**Hand-over note: growers' cooperative, visit of this week**

The cooperative runs its own machines and pays for its own repairs. It wants a radio-controlled chassis on two rubber tracks, steered by driving the tracks at different speeds, to carry its tool modules through vegetable plots and orchards. With the sister cooperatives we can count on 300 a year.

What they need:
- Payload 100 kg.
- Modules exist already. Each stands on four forked feet, 330 mm apart across the machine and 299 mm along it. A fork straddles a member 40 mm wide and is held by an M8 cross bolt, 10 mm below the member's top.
- At most 850 mm wide for the rows, 1,250 mm long for the trailer, and 125 kg without a module.
- At least 50 mm clear of the ground between the tracks.
- At least 3.5 km/h. It must climb 20 degrees laden, and turn on the spot laden on level ground.
- 48 V and 1,600 W of drive power, with two hours of mixed work on a charge. Their chargers are 24 V.
- It gets driven over kerbs and stones. Reckon with twice the laden weight.
- It works outdoors, in mud and rain.
- A stop button on the machine, within reach of someone beside it. Stop or loss of radio must halt it and hold it on the slope.
- A torn track must be changed in the field with hand tools, with the module left on. Wheels and bearings must be replaceable in their own workshop.

Price: they will pay if our works cost stays near 2,600 euros.

Our side: we are a steel fabrication shop. Management pays for a moulding or casting tool only where we need more than 1,000 of a part a year. Anything below that has to come from stock material or a catalogue.

## Design

**What the ground does to it**

I aim at 110 kg, so the laden machine weighs 210 kg, or 2,060 N. Three cases size most of it.

- Climbing 20 degrees takes 705 N for the slope and about 100 N of rolling drag, so 400 N a track.
- A kerb under one end of a track puts half the laden weight there, doubled: 2,100 N.
- In reverse at peak torque both runs of a track pull on the front idler. That is 2 x 960 N plus some standing tension, again about 2,100 N.

**A catalogue track sets the running gear**

Two tracks a machine is 600 a year, too few for a tool, so the track is bought: 148 mm wide, 60 mm pitch, 39 links. It has two rows of guide teeth, 30 mm high. I put three wheels at each of four stations a side, one between the rows and one outside each.

The wheels could hang on stub axles from one beam inboard of the track. The lever to the track's middle would then be at least 76 mm, and 2,100 N x 76 mm on a 20 mm axle is about 200 MPa. Instead, two narrow rails run between the wheels, above the guide teeth, and carry each axle on both sides of the middle wheel. Taken to the middle of a support, the worst lever is 31 mm and the stress 83 MPa. The end screw's 15 kN adds 48 MPa, and C45 yields above 300, so a 20 mm axle and small sealed 6204 bearings, rated 6.5 kN at rest, will do. The price is more welding. The wheels have no springs.

**One tube for the frame, open to the outside**

The cross tubes pass through the track loops and end inside them, so a track comes off sideways with the module in place. They are 40 x 20 x 3 mm tube laid flat, which fits the module's forks. At 2 g a foot brings 491 N, 135 mm from the track's centre: 66 N m, or about 37 MPa.

The cost aim decides the rest. Rails, beams, ties and risers are all sawn from this one S355 tube and welded in a jig. A folded sheet frame would be smoother, but needs more cutting, bending and seam.

Behind the rear cross tube the sprocket overhangs by 269 mm. The 2,100 N blow makes 565 N m there. A beam and the inner rail, both on edge at 2,800 mm³, see about 100 MPa if they share it and 200 MPa if one takes it all. A tie joins each drive plate to its inner rail so that they can share.

**Fitting two drives between the tracks**

The sprocket has 12 teeth, so one turn moves 720 mm of track on a pitch radius of 115 mm. The slope needs 46 N m at each sprocket.

An in-line planetary drive would be more efficient. But an 800 W motor with its brake is 158 mm long, and each side has 194 mm from the centre line to the drive plate's inner face. That leaves 36 mm for a gearbox. A catalogue worm reducer turns the motor along the machine and is cheap.

With 2.5 N m, a ratio of 30 and 73% efficiency it gives 55 N m, and 110 N m at peak. At 3,000 rpm the machine does 4.3 km/h. From rest the worm manages only about 47%, so a sprocket breaks away with 70 N m.

Track pull should not hang on the reducer alone. An 8 mm S355 drive plate carries the reducer inside and a bearing housing outside, both centred in one 70 mm bore. The 25 mm shaft runs in a 6205 bearing there. The sprocket is a laser-cut disc on six studs, so it comes off from outside.

**Letting a track off and holding it tight**

The idlers sit in forks whose 22 mm square legs slide in 30 mm guide tubes with 1 mm of play a side. A spring would have to stay preloaded above 2,100 N, or the track could slacken in reverse. An M16 rod with a nut on each side of a bridge holds by its thread and costs less. It lies 180 mm above the floor to pass over the middle wheel, whose top is at 159 mm. The fork goes back 32 mm to free the track and forward 8 mm to take up stretch. Two bolts clamp the outer leg.

**Which parts earn a tool**

Road wheels run to 7,200 a year, hub caps to 6,000 and idlers to 1,800. All pass the limit and are moulded in PA6-GF30, with draft and even walls. Nylon swells when damp, so each wheel is moulded round a steel liner that holds the bearing. Sprockets, hubs, shafts and housings stay at 600 a year and are cut or turned from steel.

Welding pulls bores out of line. Axle bosses, bushes and drive plate bores are therefore finished after it.

**Power, leads and stopping**

Two 24 V, 20 Ah packs in series give 48 V. Connectors part them for the 24 V chargers. The packs stand in a well between the beams, on hook-and-loop squares. A 50 A fuse, an isolator and a contactor lead to the control box.

The box is welded aluminium with a gasketed lid, a membrane vent and sealed sockets. The five plugs on its front differ in shell or contacts, so none fits another's socket. Motor leads leave at the top and arch over to the box's front, clear of the tracks.

The stop button cuts the contactor and the current that holds the brakes off. On the packs it would lie under the module, out of reach. It sits in a sealed case on a 100 mm post at the rear, 367 mm behind the module's rear feet, with its head about 45 mm above the tracks. Each spring brake gives 4 N m, or 120 N m through the ratio of 30. The slope asks for 40 N m. On loss of radio the control board does the same: after 0.5 s without a valid command it cuts the motors, the contactor and the brakes' current. At full speed the machine covers 0.6 m in that time. The receiver is set to fall silent when it loses the transmitter, as a last command held on would still look valid.

**Building and mending it**

Weld and coat the frame, then fit wheels and axles, forks, drives, tracks, control box and packs. An axle goes in from outside, through the middle wheel, and one end screw clamps it to its boss.

To change a track, lift that side, loosen the clamps and the rod's nuts, draw the idler back, undo six sprocket nuts and take sprocket and track off outward. Half the laden weight, 1,030 N, then hangs over someone's hands, so the machine needs a jack and stands. Only 65 mm is free under the drive plates, too little for a scissor jack that closes to 95 mm. A third long tie therefore joins the drive plates' tails across the rear, 135 mm up like the cross tubes. With 1,030 N at its middle it sees about 56 MPa.

On firm, level ground the jack lifts the rear by this tie, and a 110 mm stand goes under the lower tie just ahead of it, on the side of the torn track. Then the jack lifts the front cross tube between beam and track, a gap of 90 mm, and a second stand goes under the front short tie, below the beam. The jack stays there. In soft soil jack and stands need boards under them, let in level with the tracks' soles so that these heights hold. The wheels rise about 50 mm, and the guide teeth need 30. A jack at most 80 mm wide, two stands, their boards and a 20 mm pad that fits between the prongs of a module's foot go with each machine.

**Check against the brief**

- Payload 100 kg: to be tested. The cross tubes are at about 37 MPa from the module at 2 g.
- Module feet: the pattern is met, 330 x 299 mm with 9 mm holes. The fit is to be tested with a real module, as the motors end 11 mm behind the rear cross tube and leave little room for a fork there.
- Width: met, 768 mm over the hub caps. Length: met, about 1,115 mm with the idlers fully forward.
- Mass: 110 kg is an estimate, to be weighed.
- Ground clearance: met, 57 mm at the inner wheel hubs and 65 mm under the drive plates.
- Speed: met, 4.3 km/h. Climb: met on torque, 46 N m of 55. Grip isn't shown: it takes a friction of 0.36, to be tested on wet soil. Nor is tipping, which I can only work out once the cooperative tells us how high their modules' centre of mass lies.
- Laden turn on the spot: to be tested. With 450 mm of contact and a friction of 0.8 it takes about 41 N m; soft soil takes more. From rest there are 70 N m. On a 20 degree slope the track driving uphill would need about 80 N m, so the operator must not start a laden spot turn there. Nor may it rest on the operator: once a Hall encoder shows a driven track stalled for 0.3 s, the control board stops both and applies the brakes, which may also halt the machine in heavy soil.
- 48 V and 1,600 W: met, with two 24 V packs in series and two 800 W motors. Two hours: to be tested. The packs hold 960 Wh, a mean of 480 W.
- Kerbs: to be tested. The drive plate's neck has the thinnest margin, an estimated 280 MPa against a yield of 355.
- Mud and rain: missed. The control box and the stop button's case are sealed, but packs and switchgear lie open and need a cover. Its height has to be worked out with the cooperative, as I don't know how low their modules hang, and so have the leads' way out and the reach to the isolator's key. The motors' degree of protection is open too, and has to be agreed with their maker.
- Stop and hold: to be tested, for the button and for loss of radio; the brakes have 120 N m against 40. The button's place: met with a module that ends less than 325 mm behind its rear feet, as the button is 384 mm in from either side, which an arm reaches. A longer one could cover or strike it, so the cooperative has to tell us how far theirs reach back.
- Field track change: to be tested with a module on, on soft soil too. Jack and stands have their places, and lift the wheels about 50 mm where 30 are needed. Wheels and bearings: met, all come off with screws or a circlip, and a press changes the bearings.
- Works cost: not costed. Bought parts, material and all shop hours have to be added up against the 2,600 euros before release. One frame tube, catalogue tracks and worm reducers, and moulded wheels serve it.

The model that follows still lacks the cover, and holds neither the control board's software for radio loss and stalls nor the jack, stands, boards and pad. I won't release it until these are in.

design.py (build123d, millimetres) builds the pieces and their assembly, and ends with product, the parts list, where each made piece names the folder of its shop programs. Its other words: bodies: what moves as one, the first standing still; joins: how the copies of a body hold; joints: a tree, each at 0 in the pose drawn; stops: copies that meet at the end of a range; couples: gears, screws, belts and cables; followers: pushed along until they touch; rolls: how it runs on the floor; cables: drawn only; order: each copy with the way it comes from, and how far; show: about six seconds of the product at work; along: threaded on before the wire is fixed; carries: the load of its use; yearly: how many are made in a year; spec: the ratings, loads, sizes and flows of such a product; drives: what moves each axis; tools: tool points with their payload. Part 1 of 3:

FILE: design.py
"""Radio-controlled skid-steer chassis on two rubber tracks. x runs across, the idlers lead toward -y."""

import math

from build123d import *


# Running gear
SIDES = {"right": -1, "left": 1}
GAUGE = 600
AXLE_Z = 95
STATIONS = (-230, -82, 66, 220)
IDLER_Y, IDLER_Z = -419, 130
SPROCKET_Y, SPROCKET_Z = 412, 156
WHEEL_ROW = 62
RAIL_ROW, FORK_ROW = WHEEL_ROW / 2, 34

# Track 148 x 60 x 39; heights count outward from its running face
TRACK_W, TRACK_PITCH, TRACK_LINKS = 148, 60, 39
TRACK_H, CORD_H = 31, 5
TRACK_SECTION = ((13, 12), (17, 19), (46, 18), (72, 12), (TRACK_W / 2, 9))
LUG = ((21, 12), (21, 6), (24, 2), (34, -3), (42, -16), (48, -19), (54, -17), (55, -11), (52, -5), (56, -3), (66, -5), (69, -2), (69, 4), (52, 8), (38, 11), (25, 15))
LUG_ROOT, LUG_DRAFT, LUG_SHOULDER = 7, 10, (55, 17)  # the shoulder falls from that width to that height at the edge
PIPS, PIP_D, PIP_H = ((29, 7), (48, -12), (51, 2)), 2, 4  # left on each lug by the mould's vents
GUIDE_ROW, GUIDE_H, GUIDE_FOOT, GUIDE_TIP = 27, 30, (24, 29), (10, 15)
WINDOW_W, WINDOW_L = 20, 26
FIRST_LUG = 8  # along the upper run from the top of the idler

# Frame
TUBE_W, TUBE_H, TUBE_WALL, TUBE_R = 40, 20, 3, 4
RAIL_OVERHANG = 30
RAIL_FRONT, RAIL_REAR = STATIONS[0] - RAIL_OVERHANG, STATIONS[-1] + RAIL_OVERHANG
RAIL_TOP = AXLE_Z + TUBE_W / 2
RISER_L = 20
CROSS_Z = RAIL_TOP + RISER_L + TUBE_H / 2
CROSS_YS = ((STATIONS[0] + STATIONS[1]) / 2, (STATIONS[2] + STATIONS[3]) / 2)
CROSS_L = 692
MODULE_X, MODULE_HOLE = 165, 9  # a module's four forked feet straddle the cross tubes, and take M8 cross bolts here
BEAM_X, BEAM_Z = 116, CROSS_Z - TUBE_H / 2 - TUBE_W / 2
TIE_Z = BEAM_Z - TUBE_W / 2 - TUBE_H / 2
SHORT_TIE_YS, LONG_TIE_YS = (CROSS_YS[0], 70), (310, 452, 510)  # the last one, level with the cross tubes, takes the jack and the stop button's post
REAR_TIE_Z = TIE_Z - 6  # its weld beads pass under the reducers
BEAM_FRONT, BEAM_REAR = CROSS_YS[0] - TUBE_W / 2, LONG_TIE_YS[0] + TUBE_W / 2
SHORT_TIE_L = 2 * BEAM_X + TUBE_H
PLATE_X, PLATE_T = 194, 8
STUB_L = PLATE_X - SHORT_TIE_L / 2
RAIL_TIE_L = GAUGE / 2 - RAIL_ROW + TUBE_H / 2 - PLATE_X - PLATE_T  # from a drive plate to the tail of its inner rail
PLATE_MARGIN, PLATE_R = 4, 56
TRAY_T, TRAY_W, TRAY_LIP, TRAY_BEND = 3, 211, 30, 3
TRAY_Z = TIE_Z + TUBE_H / 2
DECK_Z = TRAY_Z + TRAY_T
PACK_TRAY_L = SHORT_TIE_YS[1] + 2 - BEAM_FRONT
EQUIPMENT_FRONT, EQUIPMENT_REAR, EQUIPMENT_TAIL_W = 78, 390, 196

# Tensioner
GUIDE_TUBE, GUIDE_WALL, GUIDE_R, GUIDE_L = 30, 3, 4, 102
GUIDE_FRONT = BEAM_FRONT - GUIDE_L
CLAMP_YS, CLAMP_NUT = (-264, -226), (10, 17, 8, 12.5, 1.15)  # DIN 929: thread, flats, height, pilot and its height
CLAMP_HOLE = CLAMP_NUT[3]
LEG, LEG_R, LEG_FROM, LEG_TO = 22, 1, 13, 208  # behind the idler's axis; 1 mm of play a side in the guides
LET_OFF, TAKE_UP = 32, 8  # travel back to fit the track, and forward to stretch it
BRIDGE_T, BRIDGE_Y = 10, -250
FORK_BRIDGE_T = 15  # as much thread for the rod as a full nut has
FORK_BRIDGE_Y = GUIDE_FRONT - LET_OFF - FORK_BRIDGE_T
ROD_D, ROD_PITCH, ROD_L, ROD_Z, ROD_HOLE = 16, 2, 230, 180, 18.5
BRIDGE_HEAD, BRIDGE_SHOULDER_Z, BRIDGE_FOOT, ARCH_W, ARCH_Z = 28, 175, 14, 32, 163  # the head passes between the guide teeth of a sagging track
NUT_AF, NUT_H, JAM_NUT_H = 24, 14.8, 8
LOCK_NUT_H = 48  # DIN 6334: its end stands clear of the middle wheel, for an open spanner

# Wheels on sealed 6204 bearings
WHEEL_D, IDLER_D, WHEEL_W = 128, 192, 22
BEARING_BORE, BEARING_D, BEARING_W, BEARING_RING = 20, 47, 14, 28.6
SEAT_D, SEAT_LIP_D = BEARING_D - 0.02, 41  # N7
LINER_D, LINER_L = 53, 18  # the steel seat that a wheel is moulded round
CLIP_T, CLIP_GROOVE_D, CLIP_GROOVE_W = 1.75, 49.5, 1.85  # DIN 472 for a 47 bore
WALL, RIB, DRAFT = 3.5, 2.5, 1
SEAT_WALL, SKIRT_WALL, BOSS_D = 2.6, 2.2, 7.4
HUB_D, HUB_FACE = 76, 14
WEB_SINK, SECTORS = 3, 6
IDLER_SINK, IDLER_STEP, IDLER_WEB, IDLER_RIBS, TWIN_RIB = 5, 1.5, 3, 6, 5
IDLER_SPOKES, SPOKE_ROOT, SPOKE_FILLET = 18, 3.3, 0.8  # deep ribs behind the web: number, thickness in the hub, radius at the web
CAP_D, CAP_T, CROWN_D, CROWN_H, CAP_WALL = 74, 3, 47, 5, 2.5
DISH_D, DISH = 34, 0.4
CAP_PCD, CAP_SCREWS, CAP_HOLE, CAP_PILOT, CAP_PILOT_DEPTH = 62, 3, 4, 2.9, 14
STACK = 2 * WHEEL_ROW + BEARING_W
AXLE_D, AXLE_L, AXLE_TAP, AXLE_TAP_DEPTH = BEARING_BORE - 0.02, STACK - 1, 8, 20
RAIL_HOLE, SPAN = 32, WHEEL_ROW - BEARING_W  # SPAN lies between two bearings
BUSH_D, BUSH_BORE, BUSH_L, BOSS_END_D = RAIL_HOLE - 0.1, 26, 28, 28
AXLE_JOURNAL_D, AXLE_SHOULDER, SHOULDER_EDGE = BUSH_BORE - 0.03, (AXLE_L + BEARING_W) / 2, 0.2  # f6 in the bush's H7
WHEEL_SHIFT = (WHEEL_W - BEARING_W) / 2 + 0.5  # a middle wheel goes in so far outboard, and then over its boss
END_PLATE_T, AXLE_PLATE, SHAFT_PLATE = 6, (8.5, 28), (10.5, 34)  # hole and outside
EDGE = 0.5

# Reducer, NMRV 050 pattern: 25 H8 hollow shaft, 70 spigot, M8 on 85
RATIO, WORM_Z = 30, 50
GEAR_FACE, GEAR_END, GEAR_SEAT = 43.5, 46, 30
GEAR_X = PLATE_X - GEAR_FACE
GEAR_HALF, GEAR_TOP, GEAR_INPUT = 60, 84, 80
GEAR_SPIGOT, GEAR_PCD, GEAR_TAP_DEPTH = 70, 85, 10

# Motor, 100 frame: 95 pilot, M8 on 115, 19 shaft
MOTOR_FLANGE, MOTOR_FLANGE_T, MOTOR_PILOT, MOTOR_PCD, MOTOR_SHAFT = 100, 10, 95, 115, 19
MOTOR_BODY, MOTOR_L, MOTOR_BORE = 98, 86, 88
STACK_FROM, STACK_TO, STATOR_BORE, SLOTS, SLOT_MOUTH, POLES = 24, 70, 52, 12, 2, 8
COVER_ROWS = ((0, 108, 40), (24, 111, 42), (44, 109, 45), (58, 101, 45), (67, 88, 40), (72, 70, 32))  # along, across, corner
COVER_SEAM = 1
COVER_FLUTE, FLUTE_WALL = 14, 1.4  # a straight way to each flange screw
PHASE_GLAND, HALL_GLAND, GLAND_TOP = (22, 74), (5, 105), 55  # across, along

# Sprocket and its shaft; places count along x from the middle of the chassis
TEETH, SPROCKET_T = 12, 10
PITCH_R = TEETH * TRACK_PITCH / math.tau
ROOT_R = PITCH_R - CORD_H
TOOTH_H, TOOTH_FOOT, TOOTH_TIP = 14, 21, 9
BOLT_PCD, BOLTS, BOLT_HOLE = 62, 6, 9
STUD_D, STUD_L, STUD_END = 8, 25, 8  # DIN 939: thread, free length, and the end in the hub
SHAFT_BORE, SHAFT_D, JOURNAL_D, COLLAR_D = 25, 24.98, 25.01, 32  # g6 in reducer and hub, k5 in the bearing
MAIN_D, MAIN_W, MAIN_RING, MAIN_X = 52, 15, 33.6, 228  # 6205 bearing
SPROCKET_X = GAUGE / 2 - SPROCKET_T / 2
HUB_X, HUB_END = MAIN_X + MAIN_W, SPROCKET_X + SPROCKET_T
HUB_BOSS_D, HUB_FLANGE_D, HUB_FLANGE_T, HUB_PILOT = 44, 80, 10, 40
SHAFT_X, SHAFT_END, COLLAR_X = GEAR_X - GEAR_END + 1, HUB_END - 1, GEAR_X + GEAR_END
SHAFT_TAP, SHAFT_TAP_DEPTH = 10, 25
KEY_W, KEY_H, KEY_DEPTH, KEYWAY_TOP = 8, 7, 4, 15.8  # DIN 6885 for a 25 shaft
KEYS = ((GEAR_X, 63), ((HUB_X + HUB_END) / 2, 56))  # middle, length: 53 and 61 MPa on the flanks at peak torque
HOUSING_X, HOUSING_END = PLATE_X + PLATE_T, MAIN_X + MAIN_W + 2
HOUSING_FLANGE_D, HOUSING_FLANGE_T, HOUSING_D, HOUSING_BORE, HOUSING_SPIGOT_L = 104, 8, 64, 46, 4
REGISTER_PLAY = 0.04

# Packs and switchgear
PACK_W, PACK_L, PACK_H, PACK_X, PACK_Y = 100, 200, 128, 52, -34
STRIP_W, STRIP_T, STRIP_GRID = 20, 2, (70, 160)  # four squares of hook and loop under each pack let go at about 60 N
PACK_TOP = DECK_Z + STRIP_T + PACK_H
SLEEVE_T, CASE_T, OVAL = 0.6, 2, (38, 88)
STOP_HEAD_D, STOP_STROKE, STOP_POST_L = 40, 4, 100
STOP_CASE, STOP_EARS = (60, 50, 3), 64  # across, along and wall; between its two screws
SWITCHGEAR_Y, SWITCHGEAR_XS, SWITCHGEAR_EARS, SWITCHGEAR_FOOT = 102, (-68, 0, 68), 52, 4  # fuse, isolator, contactor
TRAY_NUT = (5, 10, 4, 7, 0.7)  # DIN 929
BATTERY_D, STOP_D, SIGNAL_D, LEAD_ENTRY = 5, 4, 2, 4
CONNECTOR, STOP_FUSE, STOP_FUSE_Y, STOP_FUSE_FOOT = (9, 26), (11, 44), 40, 2  # across and along a lead
ANTENNA_X, ANTENNA_H, ANTENNA_MAGNET = -76, 166, (20, 4)

# Control box; places count from the middle of its underside
BOX_W, BOX_L, BOX_H, BOX_T, BOX_BEND, BOX_Y = 152, 132, 70, 2, 2, 315
EAR_L, EAR_W, EAR_R = 18, 110, 4  # the floor runs on past both sides
BOX_FEET, FOOT_HOLE = [(x, y) for x in (-86, 86) for y in (-45, 45)], 5.5
LID_T, LID_OVER, LID_R, LID_HOLE = 3, 2, 3, 3.4
GASKET_W, GASKET_T, LID_WASHER_T = 6, 3, 0.5
POWER_SOCKETS, SIGNAL_SOCKETS = [(x, 30) for x in (-54, 0, 54)], [(x, 58) for x in (-27, 27)]
# Place, shell, cable and rings of contacts (circle, count, diameter, first angle): no plug fits another's socket
CONNECTIONS = {"Right phase": (POWER_SOCKETS[0], 24, 11, ((11, 3, 3.5, 90),)),
               "Left phase": (POWER_SOCKETS[1], 24, 11, ((11, 4, 3.5, 45),)),
               "Supply": (POWER_SOCKETS[2], 28, 14, ((11, 2, 4.5, 0), (17, 4, 1.5, 45))),
               "Right signal": (SIGNAL_SOCKETS[0], 16, 6, ((8, 7, 1, 90),)),
               "Left signal": (SIGNAL_SOCKETS[1], 16, 6, ((8, 9, 1, 90),))}
LAMP, LAMP_D = (50, 60), 8
JACK, JACK_D, JACK_PITCH, JACK_L, JACK_NUT_H = (0, 59), 6.35, 0.7, 10, 2  # SMA, 1/4-36
VENT, VENT_D, VENT_PITCH, VENT_L = (45, 56), 12, 1.5, 6
SENSE_FUSE, SENSE_FUSE_AT = (4, 14), (49, -46, 51)
BOARD_T, BOARD_L, BOARD_Y, BOARD_HOLE, BOARD_INSET = 2, 96, 12, 3.2, 4.5
DRIVER_W, DRIVER_XS, STANDOFF_D, STANDOFF_H, PILLAR_H = 66, (-35, 35), 4.2, 8, 30
STANDOFF_THREAD = 5  # blind
CONTROL_W, CONTROL_Z = DRIVER_W + 2 * DRIVER_XS[1], STANDOFF_H + BOARD_T + PILLAR_H
LID_Z = CONTROL_Z + BOARD_T + PILLAR_H  # the lid seats on pillars, and squeezes its gasket by a third
PHASE_XS, PHASE_Y, BUS_X, BUS_Y = (-18, 0, 18), -42, 27, 10.5  # M3 screw terminals on a driver
HALL_PLUG, LINK_PLUG = (28.5, 23.5), (-11, 43.5)  # first pins
HEADERS = {"VH": (3.96, 11), "XH": (2.5, 7), "PH": (2, 6), "ZH": (1.5, 4.5)}  # JST series: pitch and height
# First pin and series: plugs with unlike pins differ in series or poles, so no lead fits where it would do harm
CONTROL_PLUGS = {"Supply": (-50, -42, "VH"), "Brake R": (-25, -41, "XH"), "Contactor": (-5, -41, "XH"), "Brake L": (15, -41, "XH"), "Bus": (45, -41, "PH"),
                 "Driver R": (-25, 41, "XH"), "Driver L": (25, 41, "XH"), "Receiver": (-50, 33, "XH"), "Lamp": (55, 5, "ZH")}
BLOCK_W, BLOCK_L, BLOCK_T, BLOCK_Y = 50, 22, 5, -13  # under the bridge transistors
REST_D, REST_Y = 6, BUS_Y + 7.5  # posts under a driver's bus terminals

PITCHES = {3: 0.5, 4: 0.7, 5: 0.8, 8: 1.25, 10: 1.5, 16: 2}
UP = (Align.CENTER, Align.CENTER, Align.MIN)
DOWN = (Align.CENTER, Align.CENTER, Align.MAX)


def polar(radius, degrees):
    return radius * math.cos(math.radians(degrees)), radius * math.sin(math.radians(degrees))


def corners(width, length):
    return [(x * width / 2, y * length / 2) for x in (-1, 1) for y in (-1, 1)]


def half_section(*points):
    """The outline (radius, z) of a round piece."""
    with BuildSketch(Plane.XZ) as section:
        Polygon(*points, align=None)
    return section.sketch


def drill_depth(d, depth):
    """How deep the tap drill's full diameter goes under a blind thread."""
    return depth + 3 * PITCHES[d]


def tapped_end(d, depth, face, way):
    """Section of a blind tapped hole that enters the end at z = face; way points into the metal."""
    core, deep = (d - PITCHES[d]) / 2, drill_depth(d, depth)
    points = ((0, 0), (d / 2 + EDGE, 0), (d / 2, EDGE), (d / 2, depth), (core, depth), (core, deep), (0, deep + 0.6 * core))
    return half_section(*[(r, face + way * z) for r, z in points])


def tube_section(plane, w=TUBE_W, h=TUBE_H, wall=TUBE_WALL, r=TUBE_R):
    with BuildSketch(plane) as section:
        RectangleRounded(w, h, r)
        RectangleRounded(w - 2 * wall, h - 2 * wall, r - wall, mode=Mode.SUBTRACT)
    return section.sketch


# ---------------------------------------------------------------- frame


def make_tube(length):
    """A cut length of the frame's tube, lying flat along x."""
    with BuildPart() as tube:
        extrude(tube_section(Plane.YZ), length / 2, both=True)
    return tube.part


def make_cross_tube():
    with BuildPart() as tube:
        add(make_tube(CROSS_L))
        with Locations(Plane.XZ), GridLocations(2 * MODULE_X, 1, 2, 1):
            Hole(MODULE_HOLE / 2)
    return tube.part


def make_riser():
    return make_tube(RISER_L)


def make_beam():
    return make_tube(BEAM_REAR - BEAM_FRONT)


def make_short_tie():
    return make_tube(SHORT_TIE_L)


def make_long_tie():
    return make_tube(2 * PLATE_X)


def make_drive_stub():
    return make_tube(STUB_L)


def make_rail_tie():
    return make_tube(RAIL_TIE_L)


def make_rail(rear=RAIL_REAR):
    with BuildPart() as rail:
        extrude(tube_section(Plane.YZ.offset(RAIL_FRONT)), rear - RAIL_FRONT)
        with Locations(*[(at, 0) for at in STATIONS]):
            Hole(RAIL_HOLE / 2)
    return rail.part


def make_inner_rail():
    """Runs on to carry the drive; its tail is mitred, to clear the rising guide teeth and to drain."""
    with BuildPart() as rail:
        add(make_rail(LONG_TIE_YS[0] + TUBE_W))
        split(bisect_by=Plane((LONG_TIE_YS[0], 0, 0), z_dir=(-1, 1, 0)))
    return rail.part


def make_axle_boss():
    """Welded into an inner rail or to an inner fork leg; the axle clamps it between two inner rings."""
    with BuildPart() as boss:
        add(make_ring(BEARING_BORE, BUSH_D, SPAN))
        chamfer(boss.edges().filter_by(GeomType.CIRCLE).group_by(SortBy.RADIUS)[-1], (BUSH_D - BOSS_END_D) / 2)
        chamfer(boss.edges().filter_by(GeomType.CIRCLE).group_by(SortBy.RADIUS)[0], EDGE)
    return boss.part


def make_axle_bush():
    """Welded into an outer rail or to an outer fork leg; it bears the axle's greased journal, wherever welding has left it along the axle."""
    with BuildPart() as bush:
        add(make_ring(BUSH_BORE, BUSH_D, BUSH_L))
        chamfer(bush.edges().filter_by(GeomType.CIRCLE), EDGE)
    return bush.part


def make_inner_guide_tube():
    with BuildPart() as tube:
        extrude(tube_section(Plane.YZ, GUIDE_TUBE, GUIDE_TUBE, GUIDE_WALL, GUIDE_R), GUIDE_L)
    return tube.part


def make_outer_guide_tube():
    with BuildPart() as tube:
        add(make_inner_guide_tube())
        with Locations(*[(at - GUIDE_FRONT, 0) for at in CLAMP_YS]):
            Cylinder(CLAMP_HOLE / 2, GUIDE_TUBE, align=UP, mode=Mode.SUBTRACT)
    return tube.part


def bridge_outline(seat, hole):
    """A narrow head on shoulders that stand on two members, seat above the idler's axis, and arch over the middle wheel."""
    foot, head, reach = seat - (ROD_Z - IDLER_Z), BRIDGE_HEAD / 2, FORK_ROW + LEG / 2
    half = ((reach, foot), (reach, foot + BRIDGE_FOOT), (head, BRIDGE_SHOULDER_Z - ROD_Z), (head, head))
    with BuildSketch() as outline:
        Polygon(*half, *[(-x, y) for x, y in reversed(half)], align=None)
        fillet(outline.vertices().filter_by(lambda v: v.Y > foot + 1), 6)
        with Locations((0, foot)):
            RectangleRounded(ARCH_W, 2 * (ARCH_Z - ROD_Z - foot), 5, mode=Mode.SUBTRACT)
        Circle(hole / 2, mode=Mode.SUBTRACT)
    return outline.sketch


def make_tension_bridge():
    with BuildPart() as bridge:
        extrude(bridge_outline(GUIDE_TUBE / 2, ROD_HOLE), BRIDGE_T)
    return bridge.part


def make_fork_bridge():
    with BuildPart() as bridge:
        extrude(bridge_outline(LEG / 2, ROD_D), FORK_BRIDGE_T)
    return bridge.part


def make_fork_leg():
    """Its nose is coped for the axle's boss or bush."""
    with BuildPart() as leg:
        with BuildSketch(Plane.YZ.offset(LEG_FROM)):
            RectangleRounded(LEG, LEG, LEG_R)
        extrude(amount=LEG_TO - LEG_FROM)
        Cylinder(RAIL_HOLE / 2, LEG, mode=Mode.SUBTRACT)
    return leg.part


def make_drive_plate():
    """Carries the reducer inside and the bearing housing outside on one register; its nose passes under the motor's flange, and its tail holds the rearmost tie."""
    front = LONG_TIE_YS[0] - TUBE_W / 2 - PLATE_MARGIN - SPROCKET_Y
    rear = LONG_TIE_YS[1] + TUBE_W / 2 + PLATE_MARGIN - SPROCKET_Y
    chin, bottom = (z - TUBE_H / 2 - PLATE_MARGIN - SPROCKET_Z for z in (TIE_Z, REAR_TIE_Z))
    nose = BEAM_Z + TUBE_W / 2 + PLATE_MARGIN - SPROCKET_Z
    tail, step = LONG_TIE_YS[2] + TUBE_W / 2 + PLATE_MARGIN - SPROCKET_Y, CROSS_Z - TUBE_H / 2 - PLATE_MARGIN - SPROCKET_Z
    with BuildPart() as plate:
        with BuildSketch() as outline:
            Polygon((front, chin), (0, bottom), (rear, bottom), (rear, step), (tail, step), (tail, 25), (25, PLATE_R), (-25, PLATE_R), (-PLATE_R, 25), (-PLATE_R - 8, nose), (front, nose), align=None)
            fillet(outline.vertices(), 6)
            Circle(GEAR_SPIGOT / 2, mode=Mode.SUBTRACT)
            with PolarLocations(GEAR_PCD / 2, 4, 45):
                Circle(BOLT_HOLE / 2, mode=Mode.SUBTRACT)
        extrude(amount=PLATE_T)
    return plate.part


def make_pack_tray():
    with BuildPart() as tray:
        with BuildSketch(Plane.YZ) as section:
            back = PACK_TRAY_L - TRAY_T
            Polygon((0, 0), (PACK_TRAY_L, 0), (PACK_TRAY_L, TRAY_LIP), (back, TRAY_LIP), (back, TRAY_T), (0, TRAY_T), align=None)
            fillet(section.vertices().sort_by_distance((back, TRAY_T, 0))[0], TRAY_BEND)
            fillet(section.vertices().sort_by_distance((PACK_TRAY_L, 0, 0))[0], TRAY_BEND + TRAY_T)
        extrude(amount=TRAY_W / 2, both=True)
    return tray.part


SWITCHGEAR_HOLES = [(x + way * SWITCHGEAR_EARS / 2, SWITCHGEAR_Y) for x in SWITCHGEAR_XS for way in (-1, 1)]
TRAY_HOLES = [*SWITCHGEAR_HOLES, *[(x, BOX_Y + y) for x, y in BOX_FEET]]


def make_equipment_tray():
    with BuildPart() as tray:
        with BuildSketch() as outline:
            half = ((TRAY_W / 2, EQUIPMENT_FRONT), (TRAY_W / 2, BEAM_REAR), (EQUIPMENT_TAIL_W / 2, BEAM_REAR + 10), (EQUIPMENT_TAIL_W / 2, EQUIPMENT_REAR))
            Polygon(*half, *[(-x, y) for x, y in reversed(half)], align=None)
            fillet(outline.vertices(), 4)
            with Locations(*TRAY_HOLES):
                Circle(TRAY_NUT[3] / 2, mode=Mode.SUBTRACT)
        extrude(amount=TRAY_T)
    return tray.part


def make_stop_post():
    return make_tube(STOP_POST_L)


def make_stop_plate():
    with BuildPart() as plate:
        with BuildSketch():
            RectangleRounded(STOP_CASE[0], STOP_EARS + 20, 4)
            with GridLocations(1, STOP_EARS, 1, 2):
                Circle(TRAY_NUT[3] / 2, mode=Mode.SUBTRACT)
        extrude(amount=TRAY_T)
    return plate.part


def make_tube_plug():
    """The ribs that grip the tube are drawn as a plain skirt."""
    with BuildPart() as plug:
        with BuildSketch():
            RectangleRounded(TUBE_W, TUBE_H, TUBE_R)
        extrude(amount=3)
        extrude(tube_section(Plane.XY, TUBE_W - 2 * TUBE_WALL, TUBE_H - 2 * TUBE_WALL, 1, 1.5), -10)
    return plug.part


# ---------------------------------------------------------------- wheels

SLOPE = math.tan(math.radians(DRAFT))


LINER_TOP = LINER_L - BEARING_W / 2


def make_wheel_liner():
    """Knurled outside. It keeps the bearing's press fit when the nylon swells, and has the circlip's groove."""
    seat, groove, half = SEAT_D / 2, CLIP_GROOVE_D / 2, BEARING_W / 2
    with BuildPart() as liner:
        revolve(half_section((seat, -half), (LINER_D / 2, -half), (LINER_D / 2, LINER_TOP), (seat + EDGE, LINER_TOP), (seat, LINER_TOP - EDGE),
                             (seat, half + CLIP_GROOVE_W), (groove, half + CLIP_GROOVE_W), (groove, half), (seat, half)), Axis.Z)
    return liner.part


def wheel_blank(d):
    """Tread and hub, which closes over both ends of the liner; the draft runs out from the middle of the tread."""
    r, half, mouth = d / 2, WHEEL_W / 2, SEAT_D / 2 + 1
    lean, lip = half * SLOPE, SEAT_LIP_D / 2
    return half_section((lip + 0.1, -half), (r - lean - 1, -half), (r - lean, 1 - half), (r, 0), (r - lean, half - 1), (r - lean - 1, half),
                        (HUB_D / 2, half), (HUB_D / 2 - 0.1, HUB_FACE), (mouth + 0.5, HUB_FACE), (mouth, LINER_TOP),
                        (LINER_D / 2, LINER_TOP), (LINER_D / 2, -BEARING_W / 2), (lip, -BEARING_W / 2))


def sector(inner, outer, middle, span, wall, z):
    """A pocket between two radii and two spokes of the given thickness."""
    with BuildSketch(Plane.XY.offset(z)) as pocket:
        Polygon((0, 0), *[polar(3 * outer, middle + k * span / 2) for k in (-1, 0, 1)], align=None)
        offset(amount=-wall / 2, kind=Kind.INTERSECTION)
        Circle(outer, mode=Mode.INTERSECT)
        Circle(inner, mode=Mode.SUBTRACT)
        fillet(pocket.vertices(), 1.5)
    return pocket.sketch


def hub_coring(ribs=2 * CAP_SCREWS, root=SKIRT_WALL + 0.4):
    """A groove between seat and skirt, less the screw bosses and their ribs, and the screws' pilot holes."""
    inner, outer, floor, back = LINER_D / 2 + SEAT_WALL, HUB_D / 2 - SKIRT_WALL, HUB_FACE - RIB, -WHEEL_W / 2
    with BuildPart() as coring:
        revolve(half_section((inner - 0.3, back), (outer + 0.3, back), (outer, floor), (inner, floor)), Axis.Z)
        with BuildSketch(Plane.XY.offset(floor)), PolarLocations(CAP_PCD / 2, ribs):
            Rectangle(12, root)
        extrude(amount=floor - back, dir=(0, 0, -1), taper=DRAFT, mode=Mode.SUBTRACT)
        with Locations((0, 0, HUB_FACE)), PolarLocations(CAP_PCD / 2, CAP_SCREWS):
            Cone(BOSS_D / 2 - 0.2, BOSS_D / 2, CAP_PILOT_DEPTH + 1.5, align=DOWN, mode=Mode.SUBTRACT)
            Cone(CAP_PILOT / 2 - 0.15, CAP_PILOT / 2, CAP_PILOT_DEPTH, align=DOWN)
    return coring.part


def make_road_wheel():
    """The web steps in and out from sector to sector."""
    half, span = WHEEL_W / 2, 360 / SECTORS
    deep = WHEEL_W - WEB_SINK - WALL
    with BuildPart() as wheel:
        revolve(wheel_blank(WHEEL_D), Axis.Z)
        for way in (1, -1):
            with BuildSketch(Plane.XY.offset(way * half)):
                Circle(WHEEL_D / 2 - WALL)
                Circle(HUB_D / 2, mode=Mode.SUBTRACT)
            extrude(amount=-way * WEB_SINK, mode=Mode.SUBTRACT)
        for k in range(SECTORS):
            way = 1 if k % 2 else -1
            pocket = sector(HUB_D / 2 + 0.2, WHEEL_D / 2 - WALL - 0.2, k * span, span, RIB, way * (half - WEB_SINK))
            extrude(pocket, deep - WEB_SINK, dir=(0, 0, -way), taper=DRAFT, mode=Mode.SUBTRACT)
        add(hub_coring(), mode=Mode.SUBTRACT)
    return wheel.part


def make_idler():
    """A flat web with two bold twin ribs and four fine ones in front. The deep ribs behind run on through the hub to the seat, and bear the guide teeth's side thrust."""
    half, span, rim = WHEEL_W / 2, 360 / IDLER_RIBS, IDLER_D / 2 - WALL
    web, floor, bay = half - IDLER_SINK, half - IDLER_SINK - IDLER_WEB, 360 / IDLER_SPOKES
    with BuildPart() as pocket:
        extrude(sector(HUB_D / 2 + 0.2, rim, bay / 2, bay, RIB, -half), half + floor + IDLER_STEP, taper=DRAFT)
        revolve(half_section((0, floor), (rim - 7, floor), (rim - 4, floor + IDLER_STEP), (0, floor + IDLER_STEP)), Axis.Z, mode=Mode.SUBTRACT)
        fillet(pocket.edges().filter_by_position(Axis.Z, 0, half), SPOKE_FILLET)
    with BuildPart() as idler:
        revolve(wheel_blank(IDLER_D), Axis.Z)
        revolve(half_section((HUB_D / 2, half), (HUB_D / 2 + 0.5, web), (rim - 7, web), (rim - 6, web + IDLER_STEP), (rim - 0.3, web + IDLER_STEP), (rim, half)), Axis.Z, mode=Mode.SUBTRACT)
        with PolarLocations(0, IDLER_SPOKES):
            add(pocket.part, mode=Mode.SUBTRACT)
        for k in range(IDLER_RIBS):
            angle = k * span
            count, high = (2, 3) if k % (IDLER_RIBS // 2) == 0 else (1, 0.8)
            with BuildSketch(Plane((*polar(HUB_D / 2 - 0.5, angle), web), x_dir=polar(1, angle + 90), z_dir=polar(1, angle))), GridLocations(TWIN_RIB, 1, count, 1):
                Trapezoid(RIB, high, 80, align=(Align.CENTER, Align.MIN))
            extrude(amount=rim - HUB_D / 2 - 5)
        add(hub_coring(IDLER_SPOKES, SPOKE_ROOT), mode=Mode.SUBTRACT)
    return idler.part


def make_hub_cap():
    """Its skirt holds the bearing's outer ring in the wheel."""
    top, skirt, reach = CAP_T + CROWN_H, BEARING_D / 2 - 0.3, HUB_FACE - BEARING_W / 2 - 0.2
    with BuildPart() as cap:
        revolve(half_section((0, top - DISH), (DISH_D / 2 - 1, top - DISH), (DISH_D / 2, top), (CROWN_D / 2 - 2, top), (CROWN_D / 2, top - 1.5), (CROWN_D / 2 + 1, CAP_T),
                             (CAP_D / 2 - 1, CAP_T), (CAP_D / 2 - 0.1, CAP_T - 1), (CAP_D / 2, 0), (skirt, 0),
                             (skirt - 0.2, -reach), (skirt - CAP_WALL + 0.3, -reach), (skirt - CAP_WALL, top - CAP_WALL - 1.5), (skirt - CAP_WALL - 1.5, top - CAP_WALL), (0, top - CAP_WALL)), Axis.Z)
        with PolarLocations(CAP_PCD / 2, CAP_SCREWS):
            Hole(CAP_HOLE / 2)
    return cap.part


def make_axle():
    """z runs outward. The inner end screw draws the journal against the middle bearing, the boss and the inner bearing."""
    with BuildPart() as axle:
        with Locations((0, 0, AXLE_SHOULDER)):
            Cylinder(AXLE_JOURNAL_D / 2, SPAN, align=UP)
        chamfer(axle.edges().filter_by(GeomType.CIRCLE), SHOULDER_EDGE)
        Cylinder(AXLE_D / 2, AXLE_L, align=UP)
        chamfer(axle.edges().group_by(Axis.Z)[0] + axle.edges().group_by(Axis.Z)[-1], 2 * EDGE)
        for face, way in ((0, 1), (AXLE_L, -1)):
            revolve(tapped_end(AXLE_TAP, AXLE_TAP_DEPTH, face, way), Axis.Z, mode=Mode.SUBTRACT)
    return axle.part


def make_axle_end_plate():
    return make_ring(*AXLE_PLATE, END_PLATE_T)


# ---------------------------------------------------------------- track

# What the running face wraps, anticlockwise in (y, z) from the idler
WRAPPED = ((IDLER_Y, IDLER_Z, IDLER_D / 2), (STATIONS[0], AXLE_Z, WHEEL_D / 2), (STATIONS[-1], AXLE_Z, WHEEL_D / 2), (SPROCKET_Y, SPROCKET_Z, ROOT_R))


def outward(a, b):
    """Direction, in degrees, in which the straight run from wheel a to wheel b faces."""
    along, apart = math.atan2(b[1] - a[1], b[0] - a[0]), math.dist(a[:2], b[:2])
    return math.degrees(along - math.acos((a[2] - b[2]) / apart)) % 360


FACING = [outward(a, b) for a, b in zip(WRAPPED, WRAPPED[1:] + WRAPPED[:1])]


def on_wheel(wheel, degrees, height=0):
    return Vector(wheel[:2]) + Vector(polar(wheel[2] + height, degrees))


def track_runs():
    """Arcs and straights in turn: length on the cords, then wheel and direction at each end."""
    runs = []
    for k, wheel in enumerate(WRAPPED):
        following, wrap = WRAPPED[(k + 1) % len(WRAPPED)], (FACING[k] - FACING[k - 1]) % 360
        runs.append((math.radians(wrap) * (wheel[2] + CORD_H), wheel, FACING[k - 1], wheel, FACING[k - 1] + wrap))
        runs.append(((on_wheel(following, FACING[k]) - on_wheel(wheel, FACING[k])).length, wheel, FACING[k], following, FACING[k]))
    return runs


TRACK_L = sum(run[0] for run in track_runs())


def on_track(distance):
    """A place on the running face: x across, y rearward along the upper run, z outward."""
    distance %= TRACK_L
    for length, first, start, last, end in track_runs():
        if distance <= length:
            share = distance / length
            facing = start + share * (end - start)
            point = on_wheel(first, facing) * (1 - share) + on_wheel(last, facing) * share
            return Location(Plane((0, point.X, point.Y), x_dir=(1, 0, 0), z_dir=(0, *polar(1, facing))))
        distance -= length


LINKS = [k * TRACK_L / TRACK_LINKS - FIRST_LUG for k in range(TRACK_LINKS)]
WINDOWS = [on_track(at + TRACK_L / TRACK_LINKS / 2) for at in LINKS]
MESHED = max(WINDOWS, key=lambda place: place.position.Y).position
TOOTH_PHASE = math.degrees(math.atan2(MESHED.Z - SPROCKET_Z, MESHED.Y - SPROCKET_Y))


def make_track():
    """Taut, without its sag, cords and steel cores, and with its lugs pressed flat by the floor."""
    with BuildPart() as link:
        with BuildSketch(Plane.XY.offset(TRACK_H)):
            Polygon(*LUG, align=None)
        extrude(amount=TRACK_H - LUG_ROOT, dir=(0, 0, -1), taper=-LUG_DRAFT)
        with BuildSketch(Plane.XZ):
            Polygon((LUG_SHOULDER[0], TRACK_H), (TRACK_W / 2, LUG_SHOULDER[1]), (TRACK_W / 2, TRACK_H + 1), (LUG_SHOULDER[0], TRACK_H + 1), align=None)
        extrude(amount=TRACK_PITCH, both=True, mode=Mode.SUBTRACT)
        with Locations(*[(*at, TRACK_H) for at in PIPS]):
            Cylinder(PIP_D / 2, PIP_H, align=UP)
        with BuildSketch(Plane.XY.offset(2)), Locations((GUIDE_ROW, 0)):
            Rectangle(*GUIDE_FOOT)
        with BuildSketch(Plane.XY.offset(-GUIDE_H)), Locations((GUIDE_ROW, 0)):
            Rectangle(*GUIDE_TIP)
        loft(ruled=True)
        mirror(about=Plane.YZ)
    with BuildPart() as track:
        with BuildSketch() as section:
            half = (*TRACK_SECTION, (TRACK_W / 2, 0))
            Polygon(*half, *[(-x, h) for x, h in reversed(half)], align=None)
        for length, first, start, last, end in track_runs():
            point = on_wheel(first, start)
            face = Plane((0, point.X, point.Y), x_dir=(1, 0, 0), z_dir=(0, *polar(1, start + 90))) * section.sketch
            if first is last:
                revolve(face, Axis((0, *first[:2]), (1, 0, 0)), end - start)
            else:
                extrude(face, length, dir=(0, *polar(1, start + 90)))
        with Locations(*WINDOWS):
            Box(WINDOW_W, WINDOW_L, TRACK_H, mode=Mode.SUBTRACT)
        with Locations(*map(on_track, LINKS)):
            add(link.part)
        split(bisect_by=Plane.XY)
    return track.part


# ---------------------------------------------------------------- sprocket drive


def make_sprocket():
    with BuildPart() as sprocket:
        with BuildSketch() as outline:
            Circle(ROOT_R)
            with PolarLocations(ROOT_R, TEETH):
                Polygon((-2, -TOOTH_FOOT / 2), (TOOTH_H, -TOOTH_TIP / 2), (TOOTH_H, TOOTH_TIP / 2), (-2, TOOTH_FOOT / 2), align=None)
            fillet(outline.vertices(), 3)
            Circle(HUB_PILOT / 2, mode=Mode.SUBTRACT)
            with PolarLocations(BOLT_PCD / 2, BOLTS):
                Circle(BOLT_HOLE / 2, mode=Mode.SUBTRACT)
        extrude(amount=SPROCKET_T)
    return sprocket.part


def keyway():
    with BuildSketch() as slot:
        Rectangle(KEYWAY_TOP, KEY_W, align=(Align.MIN, Align.CENTER))
    return slot.sketch


HUB_L, HUB_SEAT = HUB_END - HUB_X, SPROCKET_X - HUB_X
HUB_NOSE = ((COLLAR_D / 2 + 1, 0), (COLLAR_D / 2 + 1, 3), (HUB_BOSS_D / 2, 6), (HUB_BOSS_D / 2, HUB_SEAT - HUB_FLANGE_T),
            (HUB_FLANGE_D / 2 - EDGE, HUB_SEAT - HUB_FLANGE_T), (HUB_FLANGE_D / 2, HUB_SEAT - HUB_FLANGE_T + EDGE))
HUB_SPIGOT_R = (HUB_PILOT - REGISTER_PLAY) / 2
HUB_FRONT = ((HUB_FLANGE_D / 2, HUB_SEAT - EDGE), (HUB_FLANGE_D / 2 - EDGE, HUB_SEAT), (HUB_SPIGOT_R, HUB_SEAT), (HUB_SPIGOT_R, HUB_L - EDGE), (HUB_SPIGOT_R - EDGE, HUB_L))


def make_sprocket_hub():
    bore = SHAFT_BORE / 2
    with BuildPart() as hub:
        revolve(half_section((bore, EDGE), (bore + EDGE, 0), *HUB_NOSE, *HUB_FRONT, (bore + EDGE, HUB_L), (bore, HUB_L - EDGE)), Axis.Z)
        extrude(keyway(), HUB_L, mode=Mode.SUBTRACT)
        with PolarLocations(BOLT_PCD / 2, BOLTS):
            Hole(STUD_D / 2)
    return hub.part


SHAFT_L, JOURNAL_END = SHAFT_END - SHAFT_X, HUB_X - EDGE


def make_drive_shaft():
    with BuildPart() as shaft:
        Cylinder(SHAFT_D / 2, SHAFT_L, align=UP)
        chamfer(shaft.edges().filter_by(GeomType.CIRCLE), 2 * EDGE)
        with Locations((0, 0, COLLAR_X - SHAFT_X)):
            Cylinder(COLLAR_D / 2, MAIN_X - COLLAR_X, align=UP)
            Cylinder(JOURNAL_D / 2, JOURNAL_END - COLLAR_X, align=UP)
        for face, way in ((0, 1), (SHAFT_L, -1)):
            revolve(tapped_end(SHAFT_TAP, SHAFT_TAP_DEPTH, face, way), Axis.Z, mode=Mode.SUBTRACT)
        with BuildSketch(Plane.YZ.offset(SHAFT_BORE / 2 - KEY_DEPTH)):
            for at, length in KEYS:
                with Locations((0, at - SHAFT_X)):
                    SlotOverall(length, KEY_W, rotation=90)
        extrude(amount=KEY_H, mode=Mode.SUBTRACT)
    return shaft.part


def make_shaft_end_plate():
    return make_ring(*SHAFT_PLATE, END_PLATE_T)


HOUSING_L, HOUSING_SEAT = HOUSING_END - HOUSING_X, MAIN_X - HOUSING_X - 1  # the reducer locates the shaft, so the ring stays off this shoulder
MAIN_SEAT_D = MAIN_D + 0.02  # G7: the outer ring, whose load stands still, slides and finds its place
HOUSING_SPIGOT_R = (GEAR_SPIGOT - REGISTER_PLAY) / 2
HOUSING_BACK = ((HOUSING_SPIGOT_R - EDGE, -HOUSING_SPIGOT_L), (HOUSING_SPIGOT_R, EDGE - HOUSING_SPIGOT_L), (HOUSING_SPIGOT_R, 0), (HOUSING_FLANGE_D / 2 - EDGE, 0), (HOUSING_FLANGE_D / 2, EDGE))
HOUSING_FRONT = ((HOUSING_FLANGE_D / 2, HOUSING_FLANGE_T - EDGE), (HOUSING_FLANGE_D / 2 - EDGE, HOUSING_FLANGE_T), (HOUSING_D / 2 + 2, HOUSING_FLANGE_T),
                 (HOUSING_D / 2, HOUSING_FLANGE_T + 2), (HOUSING_D / 2, HOUSING_L - 1), (HOUSING_D / 2 - 1, HOUSING_L))
HOUSING_INSIDE = ((MAIN_SEAT_D / 2 + 1, HOUSING_L), (MAIN_SEAT_D / 2, HOUSING_L - 1), (MAIN_SEAT_D / 2, HOUSING_SEAT), (HOUSING_BORE / 2, HOUSING_SEAT), (HOUSING_BORE / 2, -HOUSING_SPIGOT_L))


def make_bearing_housing():
    with BuildPart() as housing:
        revolve(half_section(*HOUSING_BACK, *HOUSING_FRONT, *HOUSING_INSIDE), Axis.Z)
        with PolarLocations(GEAR_PCD / 2, 4, 45):
            Hole(BOLT_HOLE / 2)
    return housing.part


# ---------------------------------------------------------------- worm reducer, about its output axis, motor toward -y

WORM_PLANE = Plane((0, 0, WORM_Z), x_dir=(1, 0, 0), z_dir=(0, 1, 0))
WORM_D, WORM_PLAY, CASE_BORE, COVER_D = 25, 0.2, 86, 100  # module 2.5
OUTPUT_BEARING, INPUT_BEARING, TAIL_BEARING = (40, 68, 15), (30, 55, 13), (20, 47, 14)  # 6008, 6006, 6204
OUTPUT_SEAL, INPUT_SEAL = (40, 62, 8), (30, 47, 7)
OUTPUT_BEARING_X, OUTPUT_SEAL_X, INPUT_BEARING_Y, TAIL_BEARING_Y, INPUT_SEAL_Y = 20, 37, -58, 36, -63


def make_reducer_housing():
    wide, high, middle = GEAR_FACE - 1, GEAR_TOP + GEAR_HALF, (GEAR_TOP - GEAR_HALF) / 2
    with BuildPart() as housing:
        with BuildSketch(Plane.YZ), Locations((0, middle)):
            RectangleRounded(2 * GEAR_HALF, high, 5)
        extrude(amount=wide, both=True)
        for way in (-1, 1):
            with BuildSketch(Plane.YZ.offset(way * wide)):
                with Locations((0, middle)):
                    RectangleRounded(2 * GEAR_HALF - 9, high - 14, 4)
                with Locations((0, 56), (0, 66)):
                    Rectangle(2 * GEAR_HALF, 2.5, mode=Mode.SUBTRACT)
                with Locations((-28, 66), (28, 66)):
                    Rectangle(3, 22, mode=Mode.SUBTRACT)
            extrude(amount=-way * (wide - GEAR_SEAT), mode=Mode.SUBTRACT)
        with Locations((0, 0, GEAR_TOP)):
            with GridLocations(9, 1, 6, 1):
                Box(6, 2 * GEAR_HALF - 12, 4, align=DOWN, mode=Mode.SUBTRACT)
            with GridLocations(2 * wide - 12, 1, 2, 1):
                Box(13, 56, 4, align=DOWN, mode=Mode.SUBTRACT)
        with Locations((0, GEAR_HALF, -5)), GridLocations(9, 1, 6, 1):
            Box(6, 8, 56, mode=Mode.SUBTRACT)
        with Locations((0, 0, GEAR_TOP - 4), (0, 0, 4 - GEAR_HALF)), GridLocations(72, 80, 2, 2):
            Cylinder(4.25, 9, mode=Mode.SUBTRACT)
        with Locations((0, 0, GEAR_TOP)), GridLocations(72, 106, 2, 2):
            Cylinder(3.5, 4, align=DOWN, mode=Mode.SUBTRACT)
        Cylinder(CASE_BORE / 2, 2 * wide, rotation=(0, 90, 0), mode=Mode.SUBTRACT)
        for d, start, end in ((36, -GEAR_HALF, GEAR_HALF), (INPUT_BEARING[1], -GEAR_HALF, INPUT_BEARING_Y + INPUT_BEARING[2]), (TAIL_BEARING[1], TAIL_BEARING_Y, GEAR_HALF)):
            with Locations(WORM_PLANE.offset(start)):
                Cylinder(d / 2, end - start, align=UP, mode=Mode.SUBTRACT)
    return housing.part


def make_reducer_cover():
    bearing_end, spigot = OUTPUT_BEARING_X + OUTPUT_BEARING[2], (GEAR_SPIGOT - REGISTER_PLAY) / 2
    with BuildPart() as cover:
        revolve(half_section((OUTPUT_BEARING[1] / 2, OUTPUT_BEARING_X), (CASE_BORE / 2, OUTPUT_BEARING_X), (CASE_BORE / 2, GEAR_SEAT), (COVER_D / 2, GEAR_SEAT), (COVER_D / 2, GEAR_SEAT + 6),
                             (spigot + 3, GEAR_SEAT + 6), (spigot + 3, GEAR_FACE), (spigot, GEAR_FACE), (spigot, GEAR_END - EDGE), (spigot - EDGE, GEAR_END),
                             (OUTPUT_SEAL[1] / 2, GEAR_END), (OUTPUT_SEAL[1] / 2, bearing_end), (OUTPUT_BEARING[1] / 2, bearing_end)), Axis.Z)
        with Locations((0, 0, GEAR_FACE)):
            with PolarLocations(GEAR_PCD / 2, 8):
                Cylinder(6.5, GEAR_FACE - GEAR_SEAT, align=DOWN)
            with PolarLocations(GEAR_PCD / 2, 4, 45):
                Cylinder(4, GEAR_TAP_DEPTH, align=DOWN, mode=Mode.SUBTRACT)
        with BuildSketch(Plane.XY.offset(GEAR_FACE)), PolarLocations(GEAR_PCD / 2, 4):
            Circle(5.2)
            Circle(4.4, mode=Mode.SUBTRACT)
            RegularPolygon(2.3, 6)
        extrude(amount=-3, mode=Mode.SUBTRACT)
    return cover.part


def make_reducer_flange():
    """The input adapter; z runs from the motor's face toward the housing."""
    long = GEAR_INPUT - GEAR_HALF
    with BuildPart() as flange:
        with BuildSketch():
            RectangleRounded(MOTOR_FLANGE, MOTOR_FLANGE, 8)
            with PolarLocations(MOTOR_PCD / 2, 4, 45):
                Circle(4, mode=Mode.SUBTRACT)
        extrude(amount=MOTOR_FLANGE_T)
        with Locations((0, 0, MOTOR_FLANGE_T)):
            Cone(40, 33, long - MOTOR_FLANGE_T, align=UP)
        Cylinder(INPUT_BEARING[1] / 2, GEAR_INPUT + INPUT_BEARING_Y, align=UP)
        Cylinder(MOTOR_PILOT / 2, 4, align=UP, mode=Mode.SUBTRACT)
        Hole(INPUT_SEAL[1] / 2)
    return flange.part


def make_worm():
    """z runs from the reducer's middle toward its tail; the thread is drawn at its pitch diameter."""
    quill, tail, mouth = INPUT_BEARING[0] / 2 - 0.02, TAIL_BEARING[0] / 2 - 0.02, 4 - GEAR_INPUT
    shoulder = INPUT_BEARING_Y + INPUT_BEARING[2]
    with BuildPart() as worm:
        revolve(half_section((MOTOR_SHAFT / 2, mouth), (quill, mouth), (quill, shoulder), (17, shoulder), (17, -36), (10, -32), (10, -25), (WORM_D / 2, -23), (WORM_D / 2, 23), (10, 25), (10, 31),
                             (13, 33), (13, TAIL_BEARING_Y), (tail, TAIL_BEARING_Y), (tail, TAIL_BEARING_Y + TAIL_BEARING[2]), (0, TAIL_BEARING_Y + TAIL_BEARING[2]), (0, -39), (MOTOR_SHAFT / 2, -39)), Axis.Z)
        with Locations((0, 0, mouth)):
            Box(12.3, 6, 36, align=(Align.MIN, Align.CENTER, Align.MIN), mode=Mode.SUBTRACT)
    return worm.part


def make_worm_wheel():
    with BuildPart() as wheel:
        Cylinder(40, 24)
        Torus(WORM_Z, WORM_D / 2 + WORM_PLAY, mode=Mode.SUBTRACT)
        Hole(27)
    return wheel.part


def make_hollow_shaft():
    with BuildPart() as shaft:
        Cylinder(OUTPUT_BEARING[0] / 2 - 0.02, 2 * GEAR_END)
        Cylinder(24, 2 * OUTPUT_BEARING_X)
        Cylinder(27, 24)
        Hole(SHAFT_BORE / 2)
        extrude(keyway(), GEAR_END, both=True, mode=Mode.SUBTRACT)
    return shaft.part


def make_ring(bore, outside, width):
    with BuildPart() as ring:
        Cylinder(outside / 2, width, align=UP)
        if bore:
            Hole(bore / 2)
    return ring.part

def make_lip_seal(shaft, outside, width):
    """Its face is at z = width; the lip is drawn into the shaft."""
    r, rim = shaft / 2, outside / 2
    with BuildPart() as seal:
        revolve(half_section((rim, 0), (rim, width), (r + 0.6, width), (r + 0.6, 4), (r - 0.3, 2.4), (r - 0.3, 1), (r + 1.6, 1), (r + 2.2, width - 1.5), (rim - 1.5, width - 1.5), (rim - 1.5, 0)), Axis.Z)
    return seal.part


def make_unit_bearing(bore, outside, width):
    """A bearing inside a bought unit: both rings and the sunk shields as one."""
    ring = (outside - bore) / 8
    with BuildPart() as bearing:
        add(make_ring(bore, outside, width))
        with Locations((0, 0, 0), (0, 0, width - 1)):
            add(make_ring(bore + 2 * ring, outside - 2 * ring, 1), mode=Mode.SUBTRACT)
    return bearing.part


# ---------------------------------------------------------------- motor, z from its flange toward its cover, y up

FRONT_BEARING, REAR_BEARING = (20, 47, 14), (17, 40, 12)  # 6204, 6203
SHIELD_Z, SHIELD_T, HALL_Z, BRAKE_Z, BRAKE_D, BRAKE_L = MOTOR_L - 4, 14, 99, 110, 80, 30


def make_motor_housing():
    with BuildPart() as housing:
        with BuildSketch():
            RectangleRounded(MOTOR_FLANGE, MOTOR_FLANGE, 8)
            with PolarLocations(MOTOR_PCD / 2, 4, 45):
                Circle(BOLT_HOLE / 2, mode=Mode.SUBTRACT)
        extrude(amount=MOTOR_FLANGE_T)
        Cylinder((MOTOR_PILOT - REGISTER_PLAY) / 2, 3, align=DOWN)
        with BuildSketch(Plane.XY.offset(MOTOR_FLANGE_T)) as body:
            Rectangle(MOTOR_BODY, MOTOR_BODY)
            Rectangle(MOTOR_BODY + 2, MOTOR_BODY + 2, rotation=45, mode=Mode.INTERSECT)
            fillet(body.vertices(), 8)
            with PolarLocations(MOTOR_BODY / 2 + 1, 4), GridLocations(1, 20, 1, 2):
                Circle(3, mode=Mode.SUBTRACT)
            with PolarLocations(MOTOR_BODY / 2 + 5, 4, 45):
                Circle(6.5, mode=Mode.SUBTRACT)
        extrude(amount=MOTOR_L - MOTOR_FLANGE_T)
        with Locations(Plane((PHASE_GLAND[0], GLAND_TOP, PHASE_GLAND[1]), z_dir=(0, 1, 0))):
            Cylinder(8, 19, align=DOWN)
            Cylinder(4.5, 30, align=DOWN, mode=Mode.SUBTRACT)
        for d, start in ((MOTOR_BORE, FRONT_BEARING[2]), (FRONT_BEARING[1], 0), (FRONT_BEARING[0] + 1, -3)):
            with Locations((0, 0, start)):
                Cylinder(d / 2, MOTOR_L, align=UP, mode=Mode.SUBTRACT)
    return housing.part


def slot_sketch(play=0):
    with BuildSketch(Plane.XY.offset(STACK_FROM)) as slots, PolarLocations(0, SLOTS):
        Polygon((29 + play, -3.5 + play), (39 - play, -6 + play), (39 - play, 6 - play), (29 + play, 3.5 - play), align=None)
    return slots.sketch


def make_stator():
    """The slots open to the bore, so that the magnets' flux goes through the teeth and a needle can wind them."""
    with BuildPart() as stator:
        with Locations((0, 0, STACK_FROM)):
            add(make_ring(STATOR_BORE, MOTOR_BORE, STACK_TO - STACK_FROM))
        extrude(slot_sketch(), STACK_TO - STACK_FROM, mode=Mode.SUBTRACT)
        with Locations((0, 0, STACK_FROM)), PolarLocations(STATOR_BORE / 2, SLOTS):
            Box(8, SLOT_MOUTH, STACK_TO - STACK_FROM, align=UP, mode=Mode.SUBTRACT)
    return stator.part


def make_winding():
    with BuildPart() as winding:
        extrude(slot_sketch(0.3), STACK_TO - STACK_FROM)
        with Locations((0, 0, STACK_FROM - 8), (0, 0, STACK_TO)):
            add(make_ring(57, 80, 8))
    return winding.part


def make_rotor():
    front, rear, core = FRONT_BEARING[0] / 2 - 0.02, REAR_BEARING[0] / 2 - 0.02, STATOR_BORE / 2 - 3.5
    with BuildPart() as rotor:
        revolve(half_section((0, -40), (MOTOR_SHAFT / 2 - EDGE, -40), (MOTOR_SHAFT / 2 - 0.01, -39), (MOTOR_SHAFT / 2 - 0.01, -3), (front, -3), (front, FRONT_BEARING[2]), (13, FRONT_BEARING[2]), (13, STACK_FROM), (core, STACK_FROM),
                             (core, STACK_TO), (11, STACK_TO), (11, SHIELD_Z), (rear, SHIELD_Z), (rear, HALL_Z + 4), (16, HALL_Z + 4), (16, HALL_Z + 8), (rear, HALL_Z + 8), (rear, BRAKE_Z + 4),
                             (30, BRAKE_Z + 4), (30, BRAKE_Z + 9), (0, BRAKE_Z + 9)), Axis.Z)
        with BuildSketch(Plane.XY.offset(STACK_FROM)):
            Circle(STATOR_BORE / 2 - 0.5)
            with PolarLocations(STATOR_BORE / 2, POLES):
                Rectangle(6.6, 2.5, mode=Mode.SUBTRACT)
        extrude(amount=STACK_TO - STACK_FROM)
        with Locations((0, 0, -37)):
            Box(12, 5.8, 30, align=(Align.MIN, Align.CENTER, Align.MIN))
    return rotor.part


def make_end_shield():
    top = SHIELD_Z + SHIELD_T
    with BuildPart() as shield:
        revolve(half_section((REAR_BEARING[1] / 2, SHIELD_Z), (MOTOR_BORE / 2, SHIELD_Z), (MOTOR_BORE / 2, MOTOR_L), (MOTOR_BODY / 2, MOTOR_L), (MOTOR_BODY / 2, top), (10, top),
                             (10, SHIELD_Z + REAR_BEARING[2]), (REAR_BEARING[1] / 2, SHIELD_Z + REAR_BEARING[2])), Axis.Z)
    return shield.part


def make_hall_board():
    with BuildPart() as board:
        with Locations((0, 0, HALL_Z)):
            add(make_ring(22, 60, BOARD_T))
            with PolarLocations(26, 3, 30):
                Cylinder(2.5, HALL_Z - SHIELD_Z - SHIELD_T, align=DOWN)
            with PolarLocations(19, 3, 60, 90):
                Box(2, 4, 8, align=UP)
    return board.part


def make_brake():
    """Pressure plate, armature and magnet on three posts, with the gap in which the rotor's disc runs."""
    with BuildPart() as brake:
        with Locations((0, 0, BRAKE_Z)):
            add(make_ring(22, BRAKE_D, BRAKE_L))
            with PolarLocations(BRAKE_D / 2 - 4, 3, 30):
                Cylinder(3.5, BRAKE_Z - SHIELD_Z - SHIELD_T, align=DOWN)
        with Locations((0, 0, BRAKE_Z + 3.8)):
            Cylinder(31, 5.4, align=UP, mode=Mode.SUBTRACT)
    return brake.part


def cover_body(wall):
    with BuildPart() as body:
        for along, across, corner in COVER_ROWS:
            with BuildSketch(Plane.XY.offset(MOTOR_L + along * (1 - wall / COVER_ROWS[-1][0]))):
                RectangleRounded(across - 2 * wall, across - 2 * wall, corner - wall)
        loft()
        if wall:
            with PolarLocations(MOTOR_PCD / 2, 4, 45):
                Cylinder(COVER_FLUTE / 2 + FLUTE_WALL, 2 * MOTOR_L, align=UP, mode=Mode.SUBTRACT)
    return body.part


def make_motor_cover():
    with BuildPart() as cover:
        add(cover_body(0))
        with BuildSketch(Plane((0, MOTOR_BODY / 2 - 10, MOTOR_L + 22), x_dir=(1, 0, 0), z_dir=(0, 1, 0))):
            RectangleRounded(62, 38, 6)
        extrude(amount=19.5, taper=8)
        with Locations(Plane((HALL_GLAND[0], GLAND_TOP, HALL_GLAND[1]), z_dir=(0, 1, 0))):
            Cylinder(5.5, 7, align=UP)
            Cylinder(2.8, 30, mode=Mode.SUBTRACT)
        add(cover_body(3), mode=Mode.SUBTRACT)
        along, across, corner = COVER_ROWS[2]
        with BuildSketch(Plane.XY.offset(MOTOR_L + along)):
            Rectangle(2 * across, 2 * across)
            RectangleRounded(across - 2 * COVER_SEAM, across - 2 * COVER_SEAM, corner - COVER_SEAM, mode=Mode.SUBTRACT)
        extrude(amount=COVER_SEAM, mode=Mode.SUBTRACT)
        with Locations((0, 0, MOTOR_L)):
            add(make_ring(MOTOR_BODY, MOTOR_BODY + 9, 6))
        with PolarLocations(MOTOR_PCD / 2, 4, 45):
            Cylinder(COVER_FLUTE / 2, 2 * MOTOR_L, align=UP, mode=Mode.SUBTRACT)
    return cover.part


# ---------------------------------------------------------------- control box


def channel_section(plane, width, height, t, bend):
    """A U of sheet, open upward; width and height are outside."""
    with BuildSketch(plane) as section:
        with Locations((0, height)):
            RectangleRounded(width, 2 * height, bend + t)
            RectangleRounded(width - 2 * t, 2 * (height - t), bend, mode=Mode.SUBTRACT)
        Rectangle(width, height, align=(Align.CENTER, Align.MIN), mode=Mode.INTERSECT)
    return section.sketch


DRIVER_HOLES = corners(DRIVER_W - 2 * BOARD_INSET, BOARD_L - 2 * BOARD_INSET)
CONTROL_HOLES = corners(CONTROL_W - 2 * BOARD_INSET, BOARD_L - 2 * BOARD_INSET)
STANDOFFS = [(at + x, BOARD_Y + y) for at in DRIVER_XS for x, y in DRIVER_HOLES]
FRONT_HOLES, REAR_HOLES = [*[connection[:2] for connection in CONNECTIONS.values()], (LAMP, LAMP_D)], [(JACK, JACK_D), (VENT, VENT_D)]
LID_HOLES = [(x, BOARD_Y + y) for x, y in CONTROL_HOLES]
SOCKET_PLAY, FLOOR_L = 0.3, BOX_L - 2 * (BOX_BEND + BOX_T)


def box_floor():
    """The floor's flat, with its two ears and its holes."""
    with BuildSketch() as floor:
        Rectangle(BOX_W, FLOOR_L)
        RectangleRounded(BOX_W + 2 * EAR_L, EAR_W, EAR_R)
        for places, d in ((STANDOFFS, STANDOFF_D), (BOX_FEET, FOOT_HOLE)):
            with Locations(*places):
                Circle(d / 2, mode=Mode.SUBTRACT)
    return floor.sketch
